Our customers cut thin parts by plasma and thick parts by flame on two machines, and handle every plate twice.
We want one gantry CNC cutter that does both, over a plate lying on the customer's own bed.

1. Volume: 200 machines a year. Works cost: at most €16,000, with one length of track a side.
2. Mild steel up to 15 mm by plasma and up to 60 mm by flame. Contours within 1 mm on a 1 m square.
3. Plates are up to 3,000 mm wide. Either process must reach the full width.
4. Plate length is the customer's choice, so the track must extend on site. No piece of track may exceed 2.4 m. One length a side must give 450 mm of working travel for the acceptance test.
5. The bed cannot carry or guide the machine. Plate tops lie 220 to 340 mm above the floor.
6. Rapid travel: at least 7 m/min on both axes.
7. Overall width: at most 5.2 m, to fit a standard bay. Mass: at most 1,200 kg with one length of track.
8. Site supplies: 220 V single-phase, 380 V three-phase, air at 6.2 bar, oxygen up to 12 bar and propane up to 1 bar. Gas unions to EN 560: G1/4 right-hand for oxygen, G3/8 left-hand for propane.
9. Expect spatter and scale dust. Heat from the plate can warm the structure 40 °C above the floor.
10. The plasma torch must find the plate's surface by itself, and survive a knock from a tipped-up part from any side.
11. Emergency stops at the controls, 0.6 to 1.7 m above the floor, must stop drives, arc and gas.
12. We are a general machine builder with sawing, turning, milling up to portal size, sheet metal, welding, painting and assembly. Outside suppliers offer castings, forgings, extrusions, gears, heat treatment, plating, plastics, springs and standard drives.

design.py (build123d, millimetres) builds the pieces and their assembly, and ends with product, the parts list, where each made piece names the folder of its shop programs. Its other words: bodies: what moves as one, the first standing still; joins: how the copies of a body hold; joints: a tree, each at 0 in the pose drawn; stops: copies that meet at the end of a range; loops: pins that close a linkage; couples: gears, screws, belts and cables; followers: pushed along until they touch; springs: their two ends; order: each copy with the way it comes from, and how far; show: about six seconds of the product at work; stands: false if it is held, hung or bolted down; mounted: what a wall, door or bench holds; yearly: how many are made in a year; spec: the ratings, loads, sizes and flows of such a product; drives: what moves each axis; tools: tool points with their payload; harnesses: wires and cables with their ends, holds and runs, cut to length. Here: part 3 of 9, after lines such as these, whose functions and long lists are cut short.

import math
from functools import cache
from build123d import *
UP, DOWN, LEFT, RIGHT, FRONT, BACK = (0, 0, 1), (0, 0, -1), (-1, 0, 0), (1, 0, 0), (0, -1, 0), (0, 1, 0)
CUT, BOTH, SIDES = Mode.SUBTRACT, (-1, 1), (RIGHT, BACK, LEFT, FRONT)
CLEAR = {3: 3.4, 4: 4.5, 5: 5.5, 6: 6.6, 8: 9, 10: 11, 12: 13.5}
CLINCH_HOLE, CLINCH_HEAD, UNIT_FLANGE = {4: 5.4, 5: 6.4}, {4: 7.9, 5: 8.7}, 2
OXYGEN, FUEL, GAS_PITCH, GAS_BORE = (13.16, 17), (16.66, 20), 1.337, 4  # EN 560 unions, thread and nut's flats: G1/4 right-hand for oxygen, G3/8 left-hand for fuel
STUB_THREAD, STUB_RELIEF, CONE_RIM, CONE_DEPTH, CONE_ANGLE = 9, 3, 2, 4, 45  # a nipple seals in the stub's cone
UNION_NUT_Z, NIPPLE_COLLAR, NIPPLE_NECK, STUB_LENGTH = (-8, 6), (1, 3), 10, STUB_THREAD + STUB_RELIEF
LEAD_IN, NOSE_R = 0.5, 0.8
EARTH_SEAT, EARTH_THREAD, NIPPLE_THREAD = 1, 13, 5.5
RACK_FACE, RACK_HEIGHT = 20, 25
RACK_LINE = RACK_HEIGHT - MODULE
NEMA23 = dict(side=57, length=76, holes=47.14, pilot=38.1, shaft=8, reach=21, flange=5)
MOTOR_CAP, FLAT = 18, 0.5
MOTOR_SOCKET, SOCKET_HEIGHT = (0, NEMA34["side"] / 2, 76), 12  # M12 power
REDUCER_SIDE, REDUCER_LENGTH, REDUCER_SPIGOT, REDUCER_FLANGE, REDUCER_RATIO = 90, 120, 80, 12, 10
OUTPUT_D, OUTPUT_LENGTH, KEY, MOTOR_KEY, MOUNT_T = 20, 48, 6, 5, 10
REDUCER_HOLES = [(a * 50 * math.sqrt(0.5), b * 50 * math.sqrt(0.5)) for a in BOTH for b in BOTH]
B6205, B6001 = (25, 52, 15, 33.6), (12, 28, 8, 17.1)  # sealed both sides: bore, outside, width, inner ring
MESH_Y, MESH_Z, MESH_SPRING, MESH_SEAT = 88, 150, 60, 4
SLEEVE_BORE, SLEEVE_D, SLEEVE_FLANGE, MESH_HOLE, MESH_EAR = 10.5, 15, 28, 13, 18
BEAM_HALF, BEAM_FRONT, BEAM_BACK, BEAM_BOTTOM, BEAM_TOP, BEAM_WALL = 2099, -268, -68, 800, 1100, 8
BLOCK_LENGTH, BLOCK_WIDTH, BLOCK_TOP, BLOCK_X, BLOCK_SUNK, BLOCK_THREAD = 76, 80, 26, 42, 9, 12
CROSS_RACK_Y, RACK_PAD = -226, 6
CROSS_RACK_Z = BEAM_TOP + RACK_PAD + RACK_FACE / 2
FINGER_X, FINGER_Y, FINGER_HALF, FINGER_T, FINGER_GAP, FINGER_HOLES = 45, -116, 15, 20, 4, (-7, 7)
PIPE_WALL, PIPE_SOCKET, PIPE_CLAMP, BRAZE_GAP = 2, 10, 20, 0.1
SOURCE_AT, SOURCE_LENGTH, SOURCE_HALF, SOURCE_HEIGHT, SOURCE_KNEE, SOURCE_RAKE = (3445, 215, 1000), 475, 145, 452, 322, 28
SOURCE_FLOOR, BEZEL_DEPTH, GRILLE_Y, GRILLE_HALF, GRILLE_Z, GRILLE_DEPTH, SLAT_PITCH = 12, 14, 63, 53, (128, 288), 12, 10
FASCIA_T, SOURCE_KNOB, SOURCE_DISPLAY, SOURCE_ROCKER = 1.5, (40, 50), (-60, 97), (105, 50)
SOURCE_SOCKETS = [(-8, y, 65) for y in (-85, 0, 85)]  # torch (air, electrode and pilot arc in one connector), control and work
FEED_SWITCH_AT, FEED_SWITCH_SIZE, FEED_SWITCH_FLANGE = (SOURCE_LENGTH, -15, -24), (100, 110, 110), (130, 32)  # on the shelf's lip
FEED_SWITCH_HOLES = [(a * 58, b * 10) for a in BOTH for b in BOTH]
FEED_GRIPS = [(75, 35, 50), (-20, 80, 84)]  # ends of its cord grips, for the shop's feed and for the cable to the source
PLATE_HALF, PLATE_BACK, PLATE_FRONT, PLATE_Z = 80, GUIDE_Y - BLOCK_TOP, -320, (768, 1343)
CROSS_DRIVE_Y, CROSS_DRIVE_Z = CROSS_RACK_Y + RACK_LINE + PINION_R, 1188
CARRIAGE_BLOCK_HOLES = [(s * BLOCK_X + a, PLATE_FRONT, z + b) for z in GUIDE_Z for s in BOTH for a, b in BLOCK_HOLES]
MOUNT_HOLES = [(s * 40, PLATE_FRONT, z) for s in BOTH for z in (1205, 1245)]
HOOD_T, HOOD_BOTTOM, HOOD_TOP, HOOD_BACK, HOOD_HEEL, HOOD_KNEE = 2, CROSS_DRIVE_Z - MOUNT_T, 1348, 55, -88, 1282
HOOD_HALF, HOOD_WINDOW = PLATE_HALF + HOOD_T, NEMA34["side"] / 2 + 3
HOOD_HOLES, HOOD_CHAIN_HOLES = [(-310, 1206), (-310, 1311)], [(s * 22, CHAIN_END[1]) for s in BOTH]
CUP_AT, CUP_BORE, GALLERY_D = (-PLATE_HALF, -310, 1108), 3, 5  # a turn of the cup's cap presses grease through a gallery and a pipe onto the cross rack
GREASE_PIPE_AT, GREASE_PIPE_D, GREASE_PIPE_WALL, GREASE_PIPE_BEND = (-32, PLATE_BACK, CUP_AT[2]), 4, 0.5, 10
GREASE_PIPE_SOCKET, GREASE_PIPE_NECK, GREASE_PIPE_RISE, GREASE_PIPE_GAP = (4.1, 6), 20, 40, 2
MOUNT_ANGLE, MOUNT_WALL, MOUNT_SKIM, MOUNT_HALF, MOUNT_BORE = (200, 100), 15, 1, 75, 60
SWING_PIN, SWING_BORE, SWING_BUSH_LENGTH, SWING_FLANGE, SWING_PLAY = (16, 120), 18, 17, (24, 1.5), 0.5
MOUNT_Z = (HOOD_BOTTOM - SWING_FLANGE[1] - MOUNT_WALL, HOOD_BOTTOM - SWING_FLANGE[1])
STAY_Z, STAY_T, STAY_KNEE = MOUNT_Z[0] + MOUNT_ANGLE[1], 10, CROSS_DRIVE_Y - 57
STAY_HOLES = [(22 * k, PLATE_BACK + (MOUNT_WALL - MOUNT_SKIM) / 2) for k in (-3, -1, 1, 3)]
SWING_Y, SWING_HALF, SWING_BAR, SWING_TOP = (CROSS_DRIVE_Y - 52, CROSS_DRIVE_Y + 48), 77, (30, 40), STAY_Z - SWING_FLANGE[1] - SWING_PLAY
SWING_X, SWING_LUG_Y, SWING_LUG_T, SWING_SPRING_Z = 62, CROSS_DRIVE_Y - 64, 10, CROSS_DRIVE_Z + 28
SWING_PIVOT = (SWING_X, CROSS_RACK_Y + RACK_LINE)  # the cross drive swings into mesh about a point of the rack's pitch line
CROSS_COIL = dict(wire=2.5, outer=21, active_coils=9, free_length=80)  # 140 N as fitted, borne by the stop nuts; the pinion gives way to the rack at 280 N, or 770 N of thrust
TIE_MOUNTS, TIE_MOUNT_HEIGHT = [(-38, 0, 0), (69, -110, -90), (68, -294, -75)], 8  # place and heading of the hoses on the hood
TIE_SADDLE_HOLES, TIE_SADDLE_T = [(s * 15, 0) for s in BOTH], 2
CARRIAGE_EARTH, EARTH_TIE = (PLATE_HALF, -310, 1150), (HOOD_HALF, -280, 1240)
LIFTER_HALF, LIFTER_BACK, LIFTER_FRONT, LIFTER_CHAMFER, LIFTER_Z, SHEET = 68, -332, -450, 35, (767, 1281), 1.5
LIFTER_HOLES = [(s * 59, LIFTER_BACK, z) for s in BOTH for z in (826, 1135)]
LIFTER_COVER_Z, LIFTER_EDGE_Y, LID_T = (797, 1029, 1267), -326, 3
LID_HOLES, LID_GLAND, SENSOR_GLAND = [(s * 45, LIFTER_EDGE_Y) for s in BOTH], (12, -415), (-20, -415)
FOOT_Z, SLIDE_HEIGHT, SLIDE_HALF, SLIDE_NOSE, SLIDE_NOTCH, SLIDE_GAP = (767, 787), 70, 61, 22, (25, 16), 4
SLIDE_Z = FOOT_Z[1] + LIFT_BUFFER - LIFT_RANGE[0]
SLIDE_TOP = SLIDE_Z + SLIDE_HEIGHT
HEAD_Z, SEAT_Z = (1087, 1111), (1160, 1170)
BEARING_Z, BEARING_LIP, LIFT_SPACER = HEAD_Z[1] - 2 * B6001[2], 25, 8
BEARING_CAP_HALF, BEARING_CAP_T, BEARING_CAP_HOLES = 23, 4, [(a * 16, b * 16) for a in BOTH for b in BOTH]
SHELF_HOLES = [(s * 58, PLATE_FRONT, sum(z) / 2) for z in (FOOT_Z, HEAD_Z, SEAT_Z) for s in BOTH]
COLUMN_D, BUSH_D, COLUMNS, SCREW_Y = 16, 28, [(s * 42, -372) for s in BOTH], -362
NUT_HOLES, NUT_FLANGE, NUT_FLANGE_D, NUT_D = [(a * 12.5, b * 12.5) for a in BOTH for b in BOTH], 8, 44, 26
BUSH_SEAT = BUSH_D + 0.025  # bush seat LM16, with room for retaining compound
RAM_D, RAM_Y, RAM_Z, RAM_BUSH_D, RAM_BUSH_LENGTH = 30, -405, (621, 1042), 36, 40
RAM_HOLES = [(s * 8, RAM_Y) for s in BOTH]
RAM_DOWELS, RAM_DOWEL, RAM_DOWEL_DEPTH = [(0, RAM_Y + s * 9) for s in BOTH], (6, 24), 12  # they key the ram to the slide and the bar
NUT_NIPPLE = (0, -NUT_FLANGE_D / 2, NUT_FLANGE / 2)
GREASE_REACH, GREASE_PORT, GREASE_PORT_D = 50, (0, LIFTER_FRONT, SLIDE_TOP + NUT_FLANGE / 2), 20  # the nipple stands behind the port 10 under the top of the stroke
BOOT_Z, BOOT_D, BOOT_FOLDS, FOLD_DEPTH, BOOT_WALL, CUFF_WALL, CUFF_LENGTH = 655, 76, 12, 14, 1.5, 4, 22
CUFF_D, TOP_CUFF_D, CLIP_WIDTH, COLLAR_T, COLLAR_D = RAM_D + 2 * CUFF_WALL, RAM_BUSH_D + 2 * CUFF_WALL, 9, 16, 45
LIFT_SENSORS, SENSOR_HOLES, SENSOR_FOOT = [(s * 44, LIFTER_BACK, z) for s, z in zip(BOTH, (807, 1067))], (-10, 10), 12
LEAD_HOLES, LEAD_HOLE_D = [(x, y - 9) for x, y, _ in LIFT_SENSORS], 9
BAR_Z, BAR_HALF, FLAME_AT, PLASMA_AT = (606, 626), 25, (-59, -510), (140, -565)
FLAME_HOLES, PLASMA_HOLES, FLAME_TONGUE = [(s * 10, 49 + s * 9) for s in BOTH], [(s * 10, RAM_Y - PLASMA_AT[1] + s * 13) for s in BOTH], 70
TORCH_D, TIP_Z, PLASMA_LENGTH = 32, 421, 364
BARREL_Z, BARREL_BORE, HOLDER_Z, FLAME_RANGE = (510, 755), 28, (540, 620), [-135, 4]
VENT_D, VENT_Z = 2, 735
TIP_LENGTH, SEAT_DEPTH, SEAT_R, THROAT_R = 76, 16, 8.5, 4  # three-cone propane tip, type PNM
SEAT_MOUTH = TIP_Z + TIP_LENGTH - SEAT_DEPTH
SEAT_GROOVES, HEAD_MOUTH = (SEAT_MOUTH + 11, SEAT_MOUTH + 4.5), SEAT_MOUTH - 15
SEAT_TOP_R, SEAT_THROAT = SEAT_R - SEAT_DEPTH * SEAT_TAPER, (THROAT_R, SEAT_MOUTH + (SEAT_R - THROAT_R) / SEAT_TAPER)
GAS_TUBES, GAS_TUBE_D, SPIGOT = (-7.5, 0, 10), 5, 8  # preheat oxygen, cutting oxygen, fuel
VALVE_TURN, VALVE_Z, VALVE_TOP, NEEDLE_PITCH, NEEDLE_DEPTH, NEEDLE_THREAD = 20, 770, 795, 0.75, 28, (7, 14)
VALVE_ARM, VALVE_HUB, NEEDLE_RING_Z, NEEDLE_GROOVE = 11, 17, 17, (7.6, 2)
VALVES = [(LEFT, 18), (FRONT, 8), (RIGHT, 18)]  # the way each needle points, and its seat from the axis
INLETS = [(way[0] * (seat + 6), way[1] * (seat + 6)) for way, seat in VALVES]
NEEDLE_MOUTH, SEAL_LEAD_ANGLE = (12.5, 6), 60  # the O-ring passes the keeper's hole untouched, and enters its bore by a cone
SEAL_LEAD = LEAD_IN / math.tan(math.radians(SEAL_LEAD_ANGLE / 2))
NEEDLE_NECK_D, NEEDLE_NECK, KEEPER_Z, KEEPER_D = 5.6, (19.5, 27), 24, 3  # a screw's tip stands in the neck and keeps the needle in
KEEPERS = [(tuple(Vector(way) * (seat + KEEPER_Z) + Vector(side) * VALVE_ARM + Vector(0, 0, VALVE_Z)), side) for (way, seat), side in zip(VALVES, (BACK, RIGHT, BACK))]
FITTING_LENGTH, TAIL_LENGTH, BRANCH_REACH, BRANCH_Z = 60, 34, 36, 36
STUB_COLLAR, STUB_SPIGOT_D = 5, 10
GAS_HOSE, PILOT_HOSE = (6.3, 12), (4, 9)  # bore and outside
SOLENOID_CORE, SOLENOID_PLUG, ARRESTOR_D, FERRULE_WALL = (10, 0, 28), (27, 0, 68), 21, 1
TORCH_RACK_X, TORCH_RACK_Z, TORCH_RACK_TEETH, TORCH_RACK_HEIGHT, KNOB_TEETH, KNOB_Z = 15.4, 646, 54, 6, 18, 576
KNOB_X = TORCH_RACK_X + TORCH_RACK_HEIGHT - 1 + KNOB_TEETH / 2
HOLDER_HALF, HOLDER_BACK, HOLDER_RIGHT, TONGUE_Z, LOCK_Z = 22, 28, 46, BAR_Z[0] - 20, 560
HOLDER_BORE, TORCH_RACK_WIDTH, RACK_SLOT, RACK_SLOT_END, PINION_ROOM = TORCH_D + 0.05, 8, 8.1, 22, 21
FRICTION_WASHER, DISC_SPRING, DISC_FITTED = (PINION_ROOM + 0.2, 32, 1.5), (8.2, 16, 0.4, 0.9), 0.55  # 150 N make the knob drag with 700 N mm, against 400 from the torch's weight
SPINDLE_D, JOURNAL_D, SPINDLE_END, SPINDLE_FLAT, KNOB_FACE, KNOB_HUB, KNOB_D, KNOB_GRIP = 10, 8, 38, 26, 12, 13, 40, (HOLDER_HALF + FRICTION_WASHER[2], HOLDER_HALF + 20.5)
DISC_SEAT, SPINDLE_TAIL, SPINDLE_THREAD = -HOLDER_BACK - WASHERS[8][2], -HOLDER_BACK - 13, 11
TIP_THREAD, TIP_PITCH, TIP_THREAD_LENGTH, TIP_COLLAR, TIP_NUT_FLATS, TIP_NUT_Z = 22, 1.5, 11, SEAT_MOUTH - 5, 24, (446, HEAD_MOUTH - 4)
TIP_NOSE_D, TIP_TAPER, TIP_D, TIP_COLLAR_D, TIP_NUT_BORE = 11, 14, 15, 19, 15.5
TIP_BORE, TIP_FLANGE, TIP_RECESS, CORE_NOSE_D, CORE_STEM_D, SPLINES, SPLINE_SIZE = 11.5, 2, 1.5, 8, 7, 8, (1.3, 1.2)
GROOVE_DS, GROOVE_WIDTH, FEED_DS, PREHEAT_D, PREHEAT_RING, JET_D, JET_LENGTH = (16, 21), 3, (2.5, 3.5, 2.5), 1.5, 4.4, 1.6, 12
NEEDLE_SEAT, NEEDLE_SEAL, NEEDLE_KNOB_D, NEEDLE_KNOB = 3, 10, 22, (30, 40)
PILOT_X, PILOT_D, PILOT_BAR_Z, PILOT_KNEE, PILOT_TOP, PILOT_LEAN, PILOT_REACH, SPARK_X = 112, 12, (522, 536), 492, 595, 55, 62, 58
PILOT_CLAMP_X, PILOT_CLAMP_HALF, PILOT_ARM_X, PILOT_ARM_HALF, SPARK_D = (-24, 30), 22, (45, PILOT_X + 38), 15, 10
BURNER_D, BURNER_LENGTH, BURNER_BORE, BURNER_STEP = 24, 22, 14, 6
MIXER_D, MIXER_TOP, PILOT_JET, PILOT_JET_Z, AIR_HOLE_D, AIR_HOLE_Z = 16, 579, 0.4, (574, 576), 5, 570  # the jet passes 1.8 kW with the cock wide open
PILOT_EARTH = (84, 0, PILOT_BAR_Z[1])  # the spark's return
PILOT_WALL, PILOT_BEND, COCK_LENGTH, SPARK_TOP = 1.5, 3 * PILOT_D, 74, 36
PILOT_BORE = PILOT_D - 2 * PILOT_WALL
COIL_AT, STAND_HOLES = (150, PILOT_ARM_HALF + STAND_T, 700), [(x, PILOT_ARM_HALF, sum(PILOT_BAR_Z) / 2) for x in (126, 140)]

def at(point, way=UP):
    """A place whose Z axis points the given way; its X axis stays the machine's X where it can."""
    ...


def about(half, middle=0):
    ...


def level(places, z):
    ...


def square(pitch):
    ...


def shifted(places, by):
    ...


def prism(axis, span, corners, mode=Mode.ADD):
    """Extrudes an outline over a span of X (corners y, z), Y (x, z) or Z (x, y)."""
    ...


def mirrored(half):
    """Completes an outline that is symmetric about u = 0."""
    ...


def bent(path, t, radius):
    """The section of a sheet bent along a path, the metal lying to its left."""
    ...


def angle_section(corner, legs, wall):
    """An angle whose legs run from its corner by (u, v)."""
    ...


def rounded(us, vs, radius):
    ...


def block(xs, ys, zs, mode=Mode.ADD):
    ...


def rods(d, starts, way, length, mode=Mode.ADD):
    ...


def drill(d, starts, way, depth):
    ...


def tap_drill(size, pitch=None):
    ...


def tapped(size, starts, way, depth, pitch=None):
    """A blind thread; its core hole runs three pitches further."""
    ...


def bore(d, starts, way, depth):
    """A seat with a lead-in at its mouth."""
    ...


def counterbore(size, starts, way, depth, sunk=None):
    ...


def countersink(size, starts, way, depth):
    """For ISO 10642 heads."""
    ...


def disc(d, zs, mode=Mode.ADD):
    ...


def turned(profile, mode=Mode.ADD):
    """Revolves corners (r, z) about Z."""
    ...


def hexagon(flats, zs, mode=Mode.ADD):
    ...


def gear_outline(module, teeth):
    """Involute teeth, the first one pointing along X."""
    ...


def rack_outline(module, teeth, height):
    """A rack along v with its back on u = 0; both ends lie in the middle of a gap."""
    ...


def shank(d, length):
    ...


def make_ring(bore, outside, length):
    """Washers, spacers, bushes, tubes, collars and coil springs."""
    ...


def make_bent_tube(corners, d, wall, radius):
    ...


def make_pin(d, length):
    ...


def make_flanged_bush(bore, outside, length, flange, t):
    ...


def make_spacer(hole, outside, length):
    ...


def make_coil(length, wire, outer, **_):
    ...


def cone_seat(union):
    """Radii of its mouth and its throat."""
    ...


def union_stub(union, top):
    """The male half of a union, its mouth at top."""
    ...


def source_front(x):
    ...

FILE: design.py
def make_source_bezel():
    with BuildPart() as bezel:
        prism("Y", about(SOURCE_HALF), source_front(0) + source_front(BEZEL_DEPTH)[::-1])
        for s in BOTH:
            block((0, GRILLE_DEPTH), about(GRILLE_HALF, s * GRILLE_Y), GRILLE_Z, CUT)
        rods(34, SOURCE_SOCKETS, RIGHT, 18)
        drill(8, SOURCE_SOCKETS, RIGHT, 16)
    return bezel.part


def make_source_grille():
    (bottom, top), root = GRILLE_Z, GRILLE_DEPTH - 2
    slats = [corner for z in range(*GRILLE_Z, SLAT_PITCH) for corner in ((root, z), (5, z + 1), (5, z + 3))]
    with BuildPart() as grille:
        prism("Y", about(GRILLE_HALF), slats + [(root, top), (GRILLE_DEPTH, top), (GRILLE_DEPTH, bottom)])
    return grille.part


def make_source_panel():
    """Lies on the raked face, v up the slope."""
    with BuildPart() as panel:
        prism("Z", (0, FASCIA_T), rounded(about(SOURCE_HALF - 14), (8, 124), 4))
        rods(22, [(-64, 60, FASCIA_T)], UP, 12)
        rods(7, [(u, 100, FASCIA_T) for u in (20, 50, 80, 110)], UP, 2)
    return panel.part


def make_source_knob():
    with BuildPart() as knob:
        turned([(0, 0), (20, 0), (20, 4), (16, 5), (14, 22, 2), (0, 22)])
    return knob.part


def make_tile(width, height, t):
    """Display windows, rockers and square buttons."""
    with BuildPart() as tile:
        prism("Z", (0, t), rounded(about(width / 2), about(height / 2), 2))
    return tile.part


def make_air_regulator():
    """Filter regulator with its gauge, in a guard on the source's back."""
    with BuildPart() as regulator:
        prism("Z", (160, 294), bent([(0, -140), (72, -140), (72, -70), (0, -70)], 2, 2))
        drill(46, [(38, -141, 226)], BACK, 4)
        block((0, 58), (-125, -71), (206, 246))
        rods(34, [(38, -105, 165)], UP, 124)
        rods(40, [(38, -125, 226)], FRONT, 16)
        rods(9, [(38, -72, 226)], BACK, 30)  # air inlet
        drill(5, [(38, -72, 226)], BACK, 30)
    return regulator.part


def make_flanged_box(size, flange, holes, d):
    """A bought unit that stands on a flange."""
    with BuildPart() as unit:
        block(about(flange[0] / 2), about(flange[1] / 2), (0, UNIT_FLANGE))
        prism("Z", (UNIT_FLANGE, size[2]), rounded(about(size[0] / 2), about(size[1] / 2), 2))
        drill(d, level(holes, 0), UP, UNIT_FLANGE)
    return unit.part


def make_source_switch():
    """Parts the plasma source's 380 V feed."""
    with BuildPart() as switch:
        add(make_flanged_box(FEED_SWITCH_SIZE, FEED_SWITCH_FLANGE, FEED_SWITCH_HOLES, CLEAR[4]))
        for grip, way in zip(FEED_GRIPS, (LEFT, FRONT)):
            rods(28, [grip], way, 30)
    return switch.part


def make_switch_handle():
    """Its grip takes a padlock."""
    with BuildPart() as handle:
        disc(48, (0, 14))
        prism("Z", (14, 28), rounded(about(5), about(21), 3))
        drill(6, [(-5, 14, 21)], RIGHT, 10)
    return handle.part


# ---------------------------------------------------------------- carriage


def make_carriage_plate():
    t = PLATE_BACK - PLATE_FRONT
    with BuildPart() as plate:
        block(about(PLATE_HALF), (PLATE_FRONT, PLATE_BACK), PLATE_Z)
        counterbore(6, CARRIAGE_BLOCK_HOLES, BACK, t, BLOCK_SUNK)
        counterbore(8, MOUNT_HOLES, BACK, t)
        drill(8, [(x, PLATE_FRONT, z) for x, _, z in LIFTER_HOLES], BACK, t)
        for s in BOTH:
            tapped(5, [(s * PLATE_HALF, y, z) for y, z in HOOD_HOLES], (-s, 0, 0), 12)
        tapped(6, [CARRIAGE_EARTH], LEFT, EARTH_THREAD)
        tapped(8, [CUP_AT], RIGHT, 9, pitch=1)
        drill(GALLERY_D, [CUP_AT], RIGHT, GREASE_PIPE_AT[0] - CUP_AT[0] + 3)
        drill(GREASE_PIPE_SOCKET[0], [GREASE_PIPE_AT], FRONT, PLATE_BACK - CUP_AT[1])
    return plate.part


def make_grease_cup():
    with BuildPart() as cup:
        turned([(0, -7), (4, -7), (4, 0), (6, 0), (6, 12), (12, 14, 3), (12, 34, 8), (0, 34)])
        hexagon(14, (0, 6))
        turned([(0, -7), (CUP_BORE / 2, -7), (CUP_BORE / 2, 14), (10.5, 16), (10.5, 32.5, 6.5), (0, 32.5)], CUT)
    return cup.part


def grease_pipe_corners():
    """From its socket in the carriage plate over the rack's back to the top of its teeth."""
    x, y, z = GREASE_PIPE_AT
    knee, top, line = y + GREASE_PIPE_NECK, z + GREASE_PIPE_RISE, CROSS_RACK_Y + RACK_LINE
    return [(x, y - GREASE_PIPE_SOCKET[1], z), (x, knee, z), (x, knee + GREASE_PIPE_RISE, top), (x, line, top), (x, line, CROSS_RACK_Z + RACK_FACE / 2 + GREASE_PIPE_GAP)]


def make_grease_pipe():
    return make_bent_tube(grease_pipe_corners(), GREASE_PIPE_D, GREASE_PIPE_WALL, GREASE_PIPE_BEND)


def make_motor_mount():
    xs, (bottom, top) = about(MOUNT_HALF), MOUNT_Z
    with BuildPart() as mount:
        prism("X", xs, angle_section((PLATE_BACK - MOUNT_SKIM, bottom), MOUNT_ANGLE, MOUNT_WALL))
        block(xs, (PLATE_FRONT, PLATE_BACK), (bottom, STAY_Z), CUT)
        drill(MOUNT_BORE, [(0, CROSS_DRIVE_Y, top)], DOWN, MOUNT_WALL)
        drill(SWING_PIN[0], level([SWING_PIVOT], top), DOWN, MOUNT_WALL)
        drill(CLEAR[6], [(FINGER_X + x, FINGER_Y, top) for x in FINGER_HOLES], DOWN, MOUNT_WALL)
        drill(8, MOUNT_HOLES, BACK, 40)
        drill(10, [(-SWING_X, PLATE_BACK, SWING_SPRING_Z)], BACK, MOUNT_WALL)
        tapped(6, level(STAY_HOLES, STAY_Z), DOWN, 17)
    return mount.part


def make_swing_plate():
    """Carries the cross reducer; it hangs on its pin, clear of the mount."""
    (front, back), half, toe, heel = SWING_Y, SWING_HALF, SWING_LUG_Y - SWING_LUG_T - 4, SLEEVE_FLANGE / 2 + 6 - SWING_X
    with BuildPart() as plate:  # planetary square 90 mount
        prism("Z", (HOOD_BOTTOM, CROSS_DRIVE_Z), [(-half, toe, 3), (heel, toe, 3), (heel, front, 8), (half, front, 8), (half, back, 8), (-half, back, 8)])
        drill(REDUCER_SPIGOT, [(0, CROSS_DRIVE_Y, CROSS_DRIVE_Z)], DOWN, MOUNT_T)
        countersink(6, level(shifted(REDUCER_HOLES, (0, CROSS_DRIVE_Y)), HOOD_BOTTOM), UP, MOUNT_T)
        bore(SWING_BORE, level([SWING_PIVOT], HOOD_BOTTOM), UP, MOUNT_T)
    return plate.part


def make_swing_lug():
    half = SLEEVE_FLANGE / 2
    with BuildPart() as lug:
        prism("Y", (-SWING_LUG_T, 0), mirrored([(half, CROSS_DRIVE_Z), (half, SWING_SPRING_Z + MESH_EAR, 5)]))
        drill(MESH_HOLE, [(0, 0, SWING_SPRING_Z)], FRONT, SWING_LUG_T)
    return lug.part


def make_swing_block():
    """It sets the two bushes far enough apart to bear the pinion's overhang."""
    with BuildPart() as pivot:
        block(about(SWING_BAR[0] / 2), about(SWING_BAR[1] / 2), (CROSS_DRIVE_Z, SWING_TOP))
        bore(SWING_BORE, [(0, 0, SWING_TOP)], DOWN, SWING_TOP - CROSS_DRIVE_Z)
    return pivot.part


def make_swing_stay():
    """Holds the pin's upper end from the top of the mount."""
    (inner, outer), nose = about(SWING_BAR[0] / 2, SWING_X), SWING_PIVOT[1] + SWING_BAR[1] / 2
    with BuildPart() as stay:
        prism("Z", (STAY_Z, STAY_Z + STAY_T), [(-outer, PLATE_BACK + SWING_PLAY), (outer, PLATE_BACK + SWING_PLAY), (outer, nose, 10), (inner, nose, 10), (inner, STAY_KNEE, 10), (-outer, PLATE_BACK + MOUNT_WALL, 5)])
        drill(SWING_PIN[0], level([SWING_PIVOT], STAY_Z), UP, STAY_T)
        drill(CLEAR[6], level(STAY_HOLES, STAY_Z), UP, STAY_T)
        drill(5, level([SWING_PIVOT], STAY_Z + STAY_T / 2), BACK, SWING_BAR[1] / 2)
    return stay.part


def make_cross_spring():
    return make_coil(MESH_SPRING, **CROSS_COIL)


def make_stop_finger():
    with BuildPart() as finger:
        block(about(FINGER_HALF), about(FINGER_T / 2), (BEAM_TOP + FINGER_GAP, MOUNT_Z[0]))
        tapped(6, [(x, 0, MOUNT_Z[0]) for x in FINGER_HOLES], DOWN, 12)
    return finger.part


def make_hood():
    with BuildPart() as hood:
        prism("Y", (PLATE_FRONT, HOOD_BACK), bent([(HOOD_HALF, HOOD_BOTTOM), (HOOD_HALF, HOOD_TOP), (-HOOD_HALF, HOOD_TOP), (-HOOD_HALF, HOOD_BOTTOM)], HOOD_T, HOOD_T))
        prism("X", about(HOOD_HALF), [(HOOD_HEEL, HOOD_BOTTOM), (HOOD_BACK, HOOD_BOTTOM), (HOOD_BACK, HOOD_KNEE)], CUT)
        prism("Z", (HOOD_TOP - HOOD_T, HOOD_TOP), rounded(about(HOOD_WINDOW), about(HOOD_WINDOW, CROSS_DRIVE_Y), 5), CUT)
        prism("Z", (HOOD_TOP - HOOD_T, HOOD_TOP), rounded(about(11), about(SOCKET_HEIGHT, CROSS_DRIVE_Y + HOOD_WINDOW), 3), CUT)  # passes the motor's socket
        drill(CLEAR[5], [(-HOOD_HALF, y, z) for y, z in HOOD_HOLES], RIGHT, 2 * HOOD_HALF)
        drill(CLINCH_HOLE[5], [(-HOOD_HALF, y, z) for y, z in HOOD_CHAIN_HOLES], RIGHT, HOOD_T)
        with Locations(*[Pos(x, y, HOOD_TOP) * Rot(0, 0, turn) for x, y, turn in TIE_MOUNTS]):
            drill(CLINCH_HOLE[4], level(TIE_SADDLE_HOLES, 0), DOWN, HOOD_T)
    return hood.part


@cache
def make_tie_mount():
    """The bundle lies along X; the tie goes under the bridge."""
    with BuildPart() as mount:
        prism("Z", (0, 2), rounded(about(14), about(14), 2))
        block(about(8), about(5), (2, TIE_MOUNT_HEIGHT))
        block(about(4), about(5), (2, TIE_MOUNT_HEIGHT - 2.5), CUT)
    return mount.part


def make_tie_saddle(holes):
    """A steel bridge that is screwed down; the bundle lies along X, and the strap goes under the bridge."""
    xs = [x for x, _ in holes]
    with BuildPart() as saddle:
        prism("Z", (0, TIE_SADDLE_T), rounded((min(xs) - 6, max(*xs, 4) + 6), about(8), 2))
        block(about(8), about(5), (TIE_SADDLE_T, TIE_MOUNT_HEIGHT))
        block(about(4), about(5), (TIE_SADDLE_T, TIE_MOUNT_HEIGHT - 2.5), CUT)
        drill(CLEAR[4], level(holes, 0), UP, TIE_SADDLE_T)
    return saddle.part


def make_hood_back():
    with BuildPart() as back:
        prism("X", about(PLATE_HALF), bent([(HOOD_HEEL, HOOD_BOTTOM), (HOOD_BACK, HOOD_KNEE), (HOOD_BACK, HOOD_TOP - 2 * HOOD_T)], HOOD_T, HOOD_T))
    return back.part


# ---------------------------------------------------------------- lifter


def make_lifter_back():
    t = PLATE_FRONT - LIFTER_BACK
    with BuildPart() as back:
        block(about(LIFTER_HALF), (LIFTER_BACK, PLATE_FRONT), LIFTER_Z)
        counterbore(5, SHELF_HOLES, FRONT, t)
        drill(CLEAR[8], LIFTER_HOLES, BACK, t)
        drill(3, [(x + u, y, z) for x, y, z in LIFT_SENSORS for u in SENSOR_HOLES], BACK, t)
        for s in BOTH:
            tapped(4, [(s * LIFTER_HALF, LIFTER_EDGE_Y, z) for z in LIFTER_COVER_Z], (-s, 0, 0), 8)
        tapped(4, level(LID_HOLES, LIFTER_Z[1]), DOWN, 9)
    return back.part


def lifter_shelf(zs):
    """A plate across the lifter, screwed to its back."""
    half, front = LIFTER_HALF - 1, LIFTER_FRONT + 3
    prism("Z", zs, mirrored([(half - LIFTER_CHAMFER, front), (half, front + LIFTER_CHAMFER), (half, LIFTER_BACK)]))
    tapped(5, [(x, LIFTER_BACK, z) for x, _, z in SHELF_HOLES if zs[0] < z < zs[1]], FRONT, 16)


def column_seats(zs):
    drill(COLUMN_D, level(COLUMNS, zs[0]), UP, zs[1] - zs[0])
    for s, (x, y) in zip(BOTH, COLUMNS):
        drill(6, [(x, y, sum(zs) / 2)], (s, 0, 0), 30)


def make_lifter_foot():
    with BuildPart() as foot:
        lifter_shelf(FOOT_Z)
        column_seats(FOOT_Z)
        bore(RAM_BUSH_D, [(0, RAM_Y, FOOT_Z[1])], DOWN, FOOT_Z[1] - FOOT_Z[0])
    return foot.part


def make_lifter_head():
    with BuildPart() as head:
        lifter_shelf(HEAD_Z)
        column_seats(HEAD_Z)
        drill(LEAD_HOLE_D, level(LEAD_HOLES, HEAD_Z[0]), UP, HEAD_Z[1] - HEAD_Z[0])
        drill(BEARING_LIP, [(0, SCREW_Y, HEAD_Z[0])], UP, BEARING_Z - HEAD_Z[0])
        bore(B6001[1], [(0, SCREW_Y, HEAD_Z[1])], DOWN, HEAD_Z[1] - BEARING_Z)  # housing seat 6001, H7
        tapped(4, level(shifted(BEARING_CAP_HOLES, (0, SCREW_Y)), HEAD_Z[1]), DOWN, 10)
    return head.part


def make_bearing_cap():
    with BuildPart() as cap:
        prism("Z", (0, BEARING_CAP_T), rounded(about(BEARING_CAP_HALF), about(BEARING_CAP_HALF), 5))
        disc(BEARING_LIP, (0, BEARING_CAP_T), CUT)
        drill(CLEAR[4], level(BEARING_CAP_HOLES, 0), UP, BEARING_CAP_T)
    return cap.part


def make_lift_motor_seat():
    t = SEAT_Z[1] - SEAT_Z[0]
    with BuildPart() as seat:  # NEMA 23 mount
        lifter_shelf(SEAT_Z)
        bore(NEMA23["pilot"], [(0, SCREW_Y, SEAT_Z[1])], DOWN, t)
        drill(4, level(shifted(square(NEMA23["holes"]), (0, SCREW_Y)), SEAT_Z[0]), UP, t)
        drill(LEAD_HOLE_D, level(LEAD_HOLES, SEAT_Z[0]), UP, t)
    return seat.part


def make_lift_slide():
    front, back, zs = RAM_Y - SLIDE_NOSE, LIFTER_BACK - SLIDE_GAP, (SLIDE_Z, SLIDE_TOP)
    neck, shoulder = SLIDE_NOTCH[0], back - SLIDE_NOTCH[1]  # the notches pass the sensors
    with BuildPart() as slide:
        prism("Z", zs, mirrored([(SLIDE_HALF - LIFTER_CHAMFER, front), (SLIDE_HALF, front + LIFTER_CHAMFER), (SLIDE_HALF, shoulder), (neck, shoulder, 12), (neck, back)]))
        bore(BUSH_SEAT, level(COLUMNS, SLIDE_Z), UP, SLIDE_HEIGHT)
        drill(NUT_D, [(0, SCREW_Y, SLIDE_Z)], UP, SLIDE_HEIGHT)
        tapped(4, level(shifted(NUT_HOLES, (0, SCREW_Y)), SLIDE_TOP), DOWN, 10)
        bore(RAM_D, [(0, RAM_Y, SLIDE_Z)], UP, RAM_Z[1] - SLIDE_Z)
        counterbore(6, level(RAM_HOLES, SLIDE_TOP), DOWN, SLIDE_TOP - RAM_Z[1])
        drill(RAM_DOWEL[0], level(RAM_DOWELS, SLIDE_TOP), DOWN, SLIDE_TOP - RAM_Z[1])
    return slide.part


def make_lift_column():
    return make_pin(COLUMN_D - 0.01, HEAD_Z[1] - FOOT_Z[0])


def make_ram():
    with BuildPart() as ram:
        disc(RAM_D - 0.02, RAM_Z)
        chamfer(ram.edges().filter_by(GeomType.CIRCLE), 1)
        for z, way in zip(RAM_Z, (UP, DOWN)):
            tapped(6, [(x, 0, z) for x, _ in RAM_HOLES], way, 14)
            drill(RAM_DOWEL[0], [(0, y - RAM_Y, z) for _, y in RAM_DOWELS], way, RAM_DOWEL_DEPTH + 2)
    return ram.part


def make_lift_screw():
    """Tr16x4; its shoulder is z = 0, then the bearing seat, M12x1 and the coupling's end."""
    with BuildPart() as screw:
        turned([(0, -260), (7, -260), (8, -259), (8, 0), (6, 0), (6, 36), (4, 36), (4, 51), (0, 51)])
        block(about(4), (-4, FLAT - 4), (37, 51), CUT)
    return screw.part


def make_collar(bore, outside, length, screw, heights):
    """A coupling or shaft collar with set screws from the front."""
    with BuildPart() as collar:
        add(make_ring(bore, outside, length))
        drill(screw, [(0, 0, z) for z in heights], FRONT, outside / 2)
    return collar.part


def make_lift_spacer():
    return make_spacer(B6001[0] + 0.2, 16, LIFT_SPACER)


def make_lift_nut():
    with BuildPart() as nut:
        add(make_flanged_bush(16.1, NUT_D - 0.04, 30, NUT_FLANGE_D, NUT_FLANGE))
        drill(CLEAR[4], level(NUT_HOLES, 0), UP, NUT_FLANGE)
        drill(6, [NUT_NIPPLE], BACK, NIPPLE_THREAD + 2)
        drill(2, [NUT_NIPPLE], BACK, NUT_FLANGE_D / 2)
    return nut.part


def make_grease_extension():
    with BuildPart() as extension:
        hexagon(NUT_FLANGE, (0, GREASE_REACH))
        shank(6, NIPPLE_THREAD)
        disc(2, (-NIPPLE_THREAD, GREASE_REACH), CUT)
        drill(6, [(0, 0, GREASE_REACH)], DOWN, NIPPLE_THREAD + 2)
    return extension.part


def make_lift_sensor():
    with BuildPart() as sensor:
        block(about(15), about(8), (0, SENSOR_FOOT))
        block(about(6), about(8), (SENSOR_FOOT, 18))
        drill(CLEAR[3], [(u, 0, 0) for u in SENSOR_HOLES], UP, SENSOR_FOOT)
    return sensor.part


def lifter_skin():
    half = LIFTER_HALF + SHEET
    side = [(half - LIFTER_CHAMFER, LIFTER_FRONT), (half, LIFTER_FRONT + LIFTER_CHAMFER), (half, PLATE_FRONT)]
    return [(-x, y) for x, y in reversed(side)] + side


def make_lifter_cover():
    with BuildPart() as cover:
        prism("Z", LIFTER_Z, bent(lifter_skin(), SHEET, 2))
        drill(CLEAR[4], [(-PLATE_HALF, LIFTER_EDGE_Y, z) for z in LIFTER_COVER_Z], RIGHT, 2 * PLATE_HALF)
        drill(GREASE_PORT_D, [GREASE_PORT], BACK, SHEET)
    return cover.part


def make_port_plug():
    with BuildPart() as plug:
        disc(GREASE_PORT_D + 4, (0, 1))
        disc(GREASE_PORT_D + 0.08, (-2 * SHEET, 0))
    return plug.part

def make_lifter_lid():
    top = LIFTER_Z[1]
    with BuildPart() as lid:
        prism("Z", (top, top + LID_T), [(x, y, 3) for x, y in lifter_skin()])
        drill(CLEAR[4], level(LID_HOLES, top), UP, LID_T)
        drill(16, level([LID_GLAND, SENSOR_GLAND], top), UP, LID_T)
    return lid.part


def make_boot():
    """Rubber bellows; the cuff on z = 0 grips the ram, the upper one the ram's bush."""
    length, r = FOOT_Z[0] - BOOT_Z, BOOT_D / 2
    low, high, ram, bush = CUFF_LENGTH, length - CUFF_LENGTH, RAM_D / 2 + 0.1, RAM_BUSH_D / 2 + 0.1
    step = (high - low - 2 * BOOT_WALL) / (2 * BOOT_FOLDS)
    folds = [(r - FOLD_DEPTH * (k % 2), low + BOOT_WALL + k * step) for k in range(2 * BOOT_FOLDS + 1)]
    outside = [(CUFF_D / 2, 0), (CUFF_D / 2, low), (r, low), *folds, (r, high), (TOP_CUFF_D / 2, high), (TOP_CUFF_D / 2, length)]
    inside = [(ram, 0), (ram, low + BOOT_WALL), *[(u - 2 * BOOT_WALL, v) for u, v in folds], (bush, high - BOOT_WALL), (bush, length)]
    with BuildPart() as boot:
        turned(outside + inside[::-1])
    return boot.part


def make_boot_clip(cuff):
    """Worm drive clip, drawn tight on the cuff."""
    r = cuff / 2
    with BuildPart() as clip:
        disc(cuff + 0.8, (0, CLIP_WIDTH))
        block(about(7), (r - 2, r + 4), (0, CLIP_WIDTH))
        rods(8, [(-7, r + 4, CLIP_WIDTH / 2)], RIGHT, 20)
        disc(cuff - 0.6, (0, CLIP_WIDTH), CUT)
    return clip.part


def make_torch_bar():
    (left, inner), (front, back), right = about(HOLDER_HALF, FLAME_AT[0]), about(BAR_HALF, RAM_Y), PLASMA_AT[0] + BAR_HALF
    nose, elbow, t = FLAME_AT[1] + HOLDER_BACK, FLAME_AT[1] + FLAME_TONGUE, BAR_Z[1] - BAR_Z[0]
    with BuildPart() as bar:
        prism("Z", BAR_Z, [(left, nose, 4), (inner, nose, 4), (inner, front, 16), (right, front, 4), (right, back, 4), (-BAR_HALF, back, 16), (left, elbow, 16)])
        bore(RAM_D, [(0, RAM_Y, BAR_Z[1])], DOWN, BAR_Z[1] - RAM_Z[0])
        counterbore(6, level(RAM_HOLES, BAR_Z[0]), UP, t)
        drill(RAM_DOWEL[0], level(RAM_DOWELS, BAR_Z[0]), UP, t)
        counterbore(6, level(shifted(FLAME_HOLES, FLAME_AT) + shifted(PLASMA_HOLES, PLASMA_AT), BAR_Z[1]), DOWN, t)
    return bar.part


# ---------------------------------------------------------------- flame torch


def make_flame_holder():
    body = [(-HOLDER_HALF, -HOLDER_HALF, 6), (HOLDER_RIGHT, -HOLDER_HALF, 6), (HOLDER_RIGHT, HOLDER_BACK, 6)]
    with BuildPart() as holder:
        prism("Z", HOLDER_Z, body + [(-HOLDER_HALF, HOLDER_BACK)])
        prism("Z", (TONGUE_Z, BAR_Z[0]), body + [(HOLDER_HALF, HOLDER_BACK, 12), (HOLDER_HALF, FLAME_TONGUE), (-HOLDER_HALF, FLAME_TONGUE)])
        disc(HOLDER_BORE, HOLDER_Z, CUT)  # machine torch barrel 32
        block((0, RACK_SLOT_END), about(RACK_SLOT / 2), HOLDER_Z, CUT)
        drill(PINION_ROOM, [(KNOB_X, -HOLDER_HALF, KNOB_Z)], BACK, HOLDER_HALF + KNOB_FACE / 2 + 0.1)
        drill(JOURNAL_D, [(KNOB_X, 0, KNOB_Z)], BACK, HOLDER_BACK)
        drill(6, [(0, 0, LOCK_Z)], BACK, HOLDER_BACK)
        drill(6, level(FLAME_HOLES, BAR_Z[0]), DOWN, BAR_Z[0] - TONGUE_Z)
    return holder.part


def make_torch_pinion():
    """Its Z axis points to the knob."""
    end, run_out, tail, r = SPINDLE_TAIL, SPINDLE_TAIL + SPINDLE_THREAD, JOURNAL_D / 2 - 0.03, SPINDLE_D / 2 - 0.01
    with BuildPart() as pinion:
        extrude(gear_outline(1, KNOB_TEETH), KNOB_FACE / 2, both=True)
        turned([(0, end), (tail - 1, end), (tail, end + 1), (tail, run_out), (3, run_out), (3, run_out + 2), (tail, run_out + 2), (tail, 0), (0, 0)])  # M8
        turned([(0, 0), (r, 0), (r, SPINDLE_END - 0.5), (r - 0.5, SPINDLE_END), (0, SPINDLE_END)])
        block((SPINDLE_D / 2 - FLAT, SPINDLE_D), about(r), (SPINDLE_FLAT, SPINDLE_END), CUT)
    return pinion.part


def make_disc_spring():
    """At its free height; the nut flattens it to DISC_FITTED."""
    hole, outside, t, height = DISC_SPRING
    with BuildPart() as spring:
        turned([(outside / 2, 0), (outside / 2, t), (hole / 2, height), (hole / 2, height - t)])
    return spring.part


def make_torch_knob():
    """Its hub is the pinion's second journal."""
    (face, top), r, hub = KNOB_GRIP, KNOB_D / 2, PINION_ROOM / 2 - 0.04
    with BuildPart() as knob:
        turned([(0, KNOB_HUB), (hub - LEAD_IN, KNOB_HUB), (hub, KNOB_HUB + LEAD_IN), (hub, face), (r - 1, face), (r, face + 1), (r, top - 2), (r - 2, top), (0, top)])
        disc(SPINDLE_D - 0.3, (KNOB_HUB, SPINDLE_END + 1.5), CUT)
        disc(SPINDLE_D, (KNOB_HUB, SPINDLE_END + 0.5), CUT)
        drill(5, [(0, 0, sum(KNOB_GRIP) / 2)], RIGHT, r)
    return knob.part


def make_torch_barrel():
    with BuildPart() as barrel:
        turned([(BARREL_BORE / 2, BARREL_Z[0]), (TORCH_D / 2, BARREL_Z[0]), (TORCH_D / 2, BARREL_Z[1]), (BARREL_BORE / 2, BARREL_Z[1])])
        block((TORCH_RACK_X, TORCH_D), about(8), BARREL_Z, CUT)
        drill(VENT_D, [(0, 0, VENT_Z)], BACK, TORCH_D)  # vents the barrel in brazing, and shows a leaking tube
    return barrel.part


def make_torch_rack():
    with BuildPart() as rack:
        prism("Y", about(TORCH_RACK_WIDTH / 2), rack_outline(1, TORCH_RACK_TEETH, TORCH_RACK_HEIGHT))
    return rack.part


def make_gas_tube():
    return make_ring(FEED_DS[1], GAS_TUBE_D, BARREL_Z[1] - BARREL_Z[0])


def make_torch_head():
    """Seat of 30 degrees for three-cone tips ANM and PNM: cutting oxygen at its top, preheat oxygen and fuel in two grooves; M22x1.5 for the nut."""
    top, seat_top, r = BARREL_Z[0], SEAT_MOUTH + SEAT_DEPTH, TORCH_D / 2
    with BuildPart() as head:
        turned([(0, HEAD_MOUTH), (r - 1, HEAD_MOUTH), (r, HEAD_MOUTH + 1), (r, top), (0, top)])
        disc(BARREL_BORE - BRAZE_GAP, (top, top + SPIGOT))
        disc(TIP_THREAD, (HEAD_MOUTH, SEAT_MOUTH), CUT)
        disc(TIP_THREAD + 0.4, (HEAD_MOUTH + TIP_THREAD_LENGTH, SEAT_MOUTH), CUT)
        turned([(0, SEAT_MOUTH), (SEAT_R, SEAT_MOUTH), SEAT_THROAT, (SEAT_THROAT[0], seat_top + 2), (0, seat_top + 2)], CUT)
        for d, z in zip(GROOVE_DS, SEAT_GROOVES):
            disc(d, about(GROOVE_WIDTH / 2, z), CUT)
        drill(GAS_TUBE_D + BRAZE_GAP, [(x, 0, top) for x in GAS_TUBES], UP, SPIGOT)
        for x, d, z in zip(GAS_TUBES, FEED_DS, (SEAT_GROOVES[0], seat_top, SEAT_GROOVES[1])):
            drill(d, [(x, 0, top)], DOWN, top - z)
    return head.part


def make_cutting_tip():
    """The copper shell; its skirt stands proud of the core and holds the propane flames."""
    r, collar, top, cone = TIP_D / 2, TIP_COLLAR_D / 2, TIP_COLLAR + TIP_FLANGE, TIP_Z + TIP_TAPER
    with BuildPart() as tip:
        turned([(0, TIP_Z), (TIP_NOSE_D / 2, TIP_Z), (r, cone), (r, TIP_COLLAR), (collar, TIP_COLLAR), (collar, top), (0, top)])
        disc(CORE_NOSE_D, (TIP_Z, cone), CUT)
        disc(TIP_BORE, (cone, top), CUT)
    return tip.part


def make_tip_core():
    """Oxygen from the upper groove takes up fuel in the lower one, and the mixture leaves by the splines."""
    nose, cone, flange, top, collar = TIP_Z + TIP_RECESS, TIP_Z + TIP_TAPER, TIP_COLLAR + TIP_FLANGE, TIP_Z + TIP_LENGTH, TIP_COLLAR_D / 2
    with BuildPart() as core:
        turned([(0, flange), (collar, flange), (collar, flange + TIP_FLANGE), (SEAT_R, flange + TIP_FLANGE), (SEAT_R, SEAT_MOUTH), (SEAT_TOP_R, top), (0, top)])
        disc(TIP_BORE, (flange - SPIGOT, flange))
        disc(CORE_STEM_D, (cone, flange))
        disc(CORE_NOSE_D, (nose, cone))
        for root, z in zip((CORE_STEM_D / 2, PREHEAT_RING), SEAT_GROOVES):
            add(Pos(0, 0, z - GROOVE_WIDTH / 2) * make_ring(2 * root, TIP_COLLAR_D, GROOVE_WIDTH), mode=CUT)
        drill(PREHEAT_D, [(PREHEAT_RING * x, PREHEAT_RING * y, SEAT_GROOVES[0]) for x, y, _ in SIDES], DOWN, SEAT_GROOVES[0] - flange + SPIGOT)
        with Locations((0, 0, nose)), PolarLocations(CORE_NOSE_D / 2, SPLINES):
            Box(2 * SPLINE_SIZE[0], SPLINE_SIZE[1], TIP_TAPER + 2, align=(Align.CENTER, Align.CENTER, Align.MIN), mode=CUT)
        disc(JET_D, (nose, top), CUT)
        disc(2 * JET_D, (nose + JET_LENGTH, top), CUT)
    return core.part


def make_tip_nut():
    """A gland, M22x1.5, that presses the tip into its seat by the collar."""
    (bottom, top), r, thread, run_out = TIP_NUT_Z, TIP_NUT_FLATS / 2, TIP_THREAD / 2, TIP_COLLAR - TIP_THREAD_LENGTH
    with BuildPart() as nut:
        hexagon(TIP_NUT_FLATS, TIP_NUT_Z)
        turned([(0, bottom), (r - 2, bottom), (r + 3, bottom + 5), (r + 3, top), (0, top)], Mode.INTERSECT)
        turned([(0, top), (thread - 1.2, top), (thread - 1.2, run_out), (thread, run_out), (thread, TIP_COLLAR - 1), (thread - 1, TIP_COLLAR), (0, TIP_COLLAR)])
        disc(TIP_NUT_BORE, (bottom, TIP_COLLAR), CUT)
    return nut.part


def make_valve_body():
    bottom, arm, hub = BARREL_Z[1], VALVE_ARM, VALVE_HUB
    side, front = VALVES[0][1] + NEEDLE_DEPTH, VALVES[1][1] + NEEDLE_DEPTH
    with BuildPart() as body:
        prism("Z", (bottom, VALVE_TOP), mirrored([(arm, -front, 2), (arm, -hub, 9), (hub, -arm, 9), (side, -arm, 2), (side, arm, 2), (hub, arm, 9), (arm, hub, 4)]))
        disc(BARREL_BORE - BRAZE_GAP, (bottom - SPIGOT, bottom))
        drill(GAS_TUBE_D + BRAZE_GAP, [(x, 0, bottom) for x in GAS_TUBES], DOWN, SPIGOT)
        drill(FEED_DS[1], [(x, 0, bottom) for x in GAS_TUBES], UP, VALVE_Z + 2 - bottom)
        drill(STUB_SPIGOT_D + BRAZE_GAP, level(INLETS, VALVE_TOP), DOWN, SPIGOT)
        drill(GAS_BORE, level(INLETS, VALVE_TOP), DOWN, VALVE_TOP - VALVE_Z)
        for x, (way, seat) in zip(GAS_TUBES, VALVES):
            mouth, inward = [tuple(Vector(0, 0, VALVE_Z) + Vector(way) * (seat + NEEDLE_DEPTH))], tuple(-Vector(way))
            drill(NEEDLE_SEAT, [(x, 0, VALVE_Z)], way, seat)
            drill(tap_drill(8, NEEDLE_PITCH), mouth, inward, NEEDLE_DEPTH)
            drill(8, mouth, inward, NEEDLE_DEPTH - NEEDLE_THREAD[0])
            drill(NEEDLE_SEAL, mouth, inward, NEEDLE_DEPTH - NEEDLE_THREAD[1])
            drill(NEEDLE_MOUTH[0], mouth, inward, NEEDLE_MOUTH[1])
            with Locations(at(mouth[0], inward) * Pos(0, 0, NEEDLE_MOUTH[1])):
                Cone(NEEDLE_SEAL / 2 + LEAD_IN, NEEDLE_SEAL / 2 - LEAD_IN, 2 * SEAL_LEAD, align=(Align.CENTER, Align.CENTER, Align.MIN), mode=CUT)
        for mouth, side in KEEPERS:
            drill(KEEPER_D, [mouth], tuple(-Vector(side)), arm)
    return body.part


def make_valve_needle():
    """Its cone shuts the seat on z = 0; M8x0.75, with an O-ring groove and the keeper's neck behind the thread."""
    land, r, (face, top) = NEEDLE_SEAL / 2 - 0.03, NEEDLE_KNOB_D / 2, NEEDLE_KNOB
    necks = ((NEEDLE_GROOVE[0] / 2, about(NEEDLE_GROOVE[1] / 2, NEEDLE_RING_Z)), (NEEDLE_NECK_D / 2, NEEDLE_NECK))
    grooves = [corner for root, (near, far) in necks for corner in ((land, near), (root, near), (root, far), (land, far))]
    with BuildPart() as needle:
        turned([(0, -3), (0.5, -3), (2.5, 3), (2.5, 7.5), (3.5, 7.5), (4, 8), (4, 13.5), (3.4, 13.5), (3.4, 15), (0, 15)])
        turned([(0, 15), (land, 15), *grooves, (land, face), (r - 1, face), (r, face + 1), (r, top - 2), (r - 2, top), (0, top)])
    return needle.part


def make_oxygen_stub(union=OXYGEN):
    """Brazed into the valve body, whose top is z = 0."""
    with BuildPart() as stub:
        disc(STUB_SPIGOT_D, (-SPIGOT + LEAD_IN, 0))
        disc(math.ceil(union[0]) + 1, (0, STUB_COLLAR))
        disc(GAS_BORE, (-SPIGOT, STUB_COLLAR), CUT)
        union_stub(union, STUB_COLLAR + STUB_LENGTH)
    return stub.part


def make_fuel_stub():
    return make_oxygen_stub(FUEL)


def union_nipple(union):
    """Its cone lies in the stub whose mouth is z = 0; the swivel nut pulls on its collar, so the fitting itself is never turned."""
    (mouth, throat), collar, (under, over) = cone_seat(union), union[0] / 2 - 1, NIPPLE_COLLAR
    turned([(0, -CONE_DEPTH), (throat, -CONE_DEPTH), (mouth, 0), (mouth, under), (collar, under), (collar, over), (collar - 1.5, over), (collar - 1.5, NIPPLE_NECK), (0, NIPPLE_NECK)])


@cache
def make_union_nut(union):
    """The left-hand nut is notched at its corners."""
    (thread, flats), (bottom, top) = union, UNION_NUT_Z
    with BuildPart() as nut:
        hexagon(flats, UNION_NUT_Z)
        disc(thread, (bottom, NIPPLE_COLLAR[1]), CUT)
        disc(thread - 4.7, UNION_NUT_Z, CUT)
        if union == FUEL:
            turned([(flats / 2 + 0.2, (bottom + top) / 2), *[(flats / 2 + 2, z) for z in about(1.2, (bottom + top) / 2)]], CUT)
    return nut.part


def gas_fitting(union):
    """A nipple below, a stub at the top, and the bore between them."""
    union_nipple(union)
    union_stub(union, FITTING_LENGTH)
    disc(GAS_BORE, (-CONE_DEPTH, FITTING_LENGTH), CUT)


def make_arrestor(union):
    r, top = ARRESTOR_D / 2, FITTING_LENGTH - STUB_LENGTH
    with BuildPart() as arrestor:
        turned([(0, NIPPLE_NECK), (8, NIPPLE_NECK), (r, NIPPLE_NECK + 3), (r, top - 10), (8, top - 8), (0, top - 8)])
        hexagon(19, (top - 8, top))
        gas_fitting(union)
    return arrestor.part


def make_solenoid_valve(union):
    with BuildPart() as valve:
        prism("Z", (NIPPLE_NECK, FITTING_LENGTH - STUB_LENGTH), rounded(about(10), about(10), 1))
        rods(9, [SOLENOID_CORE], RIGHT, 30)  # core tube
        rods(14, [(40, *SOLENOID_CORE[1:])], RIGHT, 4)
        gas_fitting(union)
    return valve.part


def make_solenoid_coil():
    with BuildPart() as coil:
        prism("X", (6, 40), rounded(about(13), (12, 44), 2))
        block((6, 10), about(10), (12, 44), CUT)
        block(about(11, SOLENOID_PLUG[0]), about(10), (44, SOLENOID_PLUG[2]))
        drill(9, [SOLENOID_CORE], RIGHT, 30)
    return coil.part


def make_riser(union, branch=False):
    """An extension; as a tee it has a tail for the pilot's hose on its side."""
    top, root = FITTING_LENGTH - STUB_LENGTH, [(0, 0, BRANCH_Z)]
    with BuildPart() as riser:
        disc(15, (NIPPLE_NECK, top - 5))
        hexagon(19, (top - 5, top))
        if branch:
            rods(13, root, RIGHT, BRANCH_REACH / 2)
            rods(PILOT_HOSE[1] + 2 * FERRULE_WALL, root, RIGHT, BRANCH_REACH - 2)
            rods(PILOT_HOSE[0], root, RIGHT, BRANCH_REACH)
            drill(2.5, root, RIGHT, BRANCH_REACH)
        gas_fitting(union)
    return riser.part


def make_hose_tail(union, hose=GAS_HOSE):
    with BuildPart() as tail:
        union_nipple(union)
        disc(hose[1] + 2 * FERRULE_WALL, (NIPPLE_NECK, TAIL_LENGTH - 4))
        disc(hose[0], (NIPPLE_NECK, TAIL_LENGTH))
        disc(min(GAS_BORE, hose[0] - 1.5), (-CONE_DEPTH, TAIL_LENGTH), CUT)
    return tail.part


def make_pilot_bar():
    (bottom, top), (heel, shoulder), (waist, end) = PILOT_BAR_Z, PILOT_CLAMP_X, PILOT_ARM_X
    flank = [(heel, PILOT_CLAMP_HALF, 4), (shoulder, PILOT_CLAMP_HALF, 10), (waist, PILOT_ARM_HALF, 10), (end, PILOT_ARM_HALF, 4)]
    with BuildPart() as bar:
        prism("Z", PILOT_BAR_Z, [(x, -y, radius) for x, y, radius in flank] + flank[::-1])
        for x, d in ((0, TORCH_D + 0.1), (SPARK_X, SPARK_D), (PILOT_X, MIXER_D + 0.1)):
            drill(d, [(x, 0, bottom)], UP, top - bottom)
        drill(5, [(0, 0, (bottom + top) / 2)], LEFT, -heel)
        drill(6, [PILOT_EARTH], DOWN, top - bottom)
        drill(5, [(x, 0, (bottom + top) / 2) for x in (SPARK_X, PILOT_X)], FRONT, PILOT_ARM_HALF)
        tapped(5, STAND_HOLES, FRONT, 11)
    return bar.part


def pilot_mouth():
    """Where the pilot's tube ends, and the way it points."""
    way = Vector(-math.sin(math.radians(PILOT_LEAN)), 0, -math.cos(math.radians(PILOT_LEAN)))
    return tuple(Vector(0, 0, PILOT_KNEE) + way * PILOT_REACH), tuple(way)


def make_pilot_mixer():
    """Its jet draws air through the four holes, and the two mix on their way down the tube."""
    (bottom, socket), r, spigot = PILOT_BAR_Z, MIXER_D / 2, PILOT_D / 2
    with BuildPart() as mixer:
        turned([(0, bottom), (r, bottom), (r, MIXER_TOP - 1), (r - 1, MIXER_TOP), (spigot, MIXER_TOP), (spigot, PILOT_TOP), (0, PILOT_TOP)])
        disc(PILOT_D + BRAZE_GAP, PILOT_BAR_Z, CUT)
        disc(PILOT_BORE, (socket, PILOT_JET_Z[0]), CUT)
        disc(PILOT_JET, PILOT_JET_Z, CUT)
        disc(2 * GAS_BORE, (PILOT_JET_Z[1], PILOT_TOP), CUT)
        drill(AIR_HOLE_D, [(0, -r, AIR_HOLE_Z)], BACK, MIXER_D)
        drill(AIR_HOLE_D, [(-r, 0, AIR_HOLE_Z)], RIGHT, MIXER_D)
    return mixer.part


def make_pilot_tube():
    return make_bent_tube([(0, 0, PILOT_BAR_Z[1]), (0, 0, PILOT_KNEE), pilot_mouth()[0]], PILOT_D, PILOT_WALL, PILOT_BEND)


def make_pilot_burner():
    """The flame holds on the step in its bore."""
    r = BURNER_D / 2
    with BuildPart() as burner:
        turned([(PILOT_BORE / 2, -SPIGOT), (r - 3, -SPIGOT), (r, -3), (r, BURNER_LENGTH - 4), (r - 2, BURNER_LENGTH), (PILOT_BORE / 2, BURNER_LENGTH)])
        disc(PILOT_D + BRAZE_GAP, (-SPIGOT, 0), CUT)
        disc(BURNER_BORE, (BURNER_STEP, BURNER_LENGTH), CUT)
    return burner.part
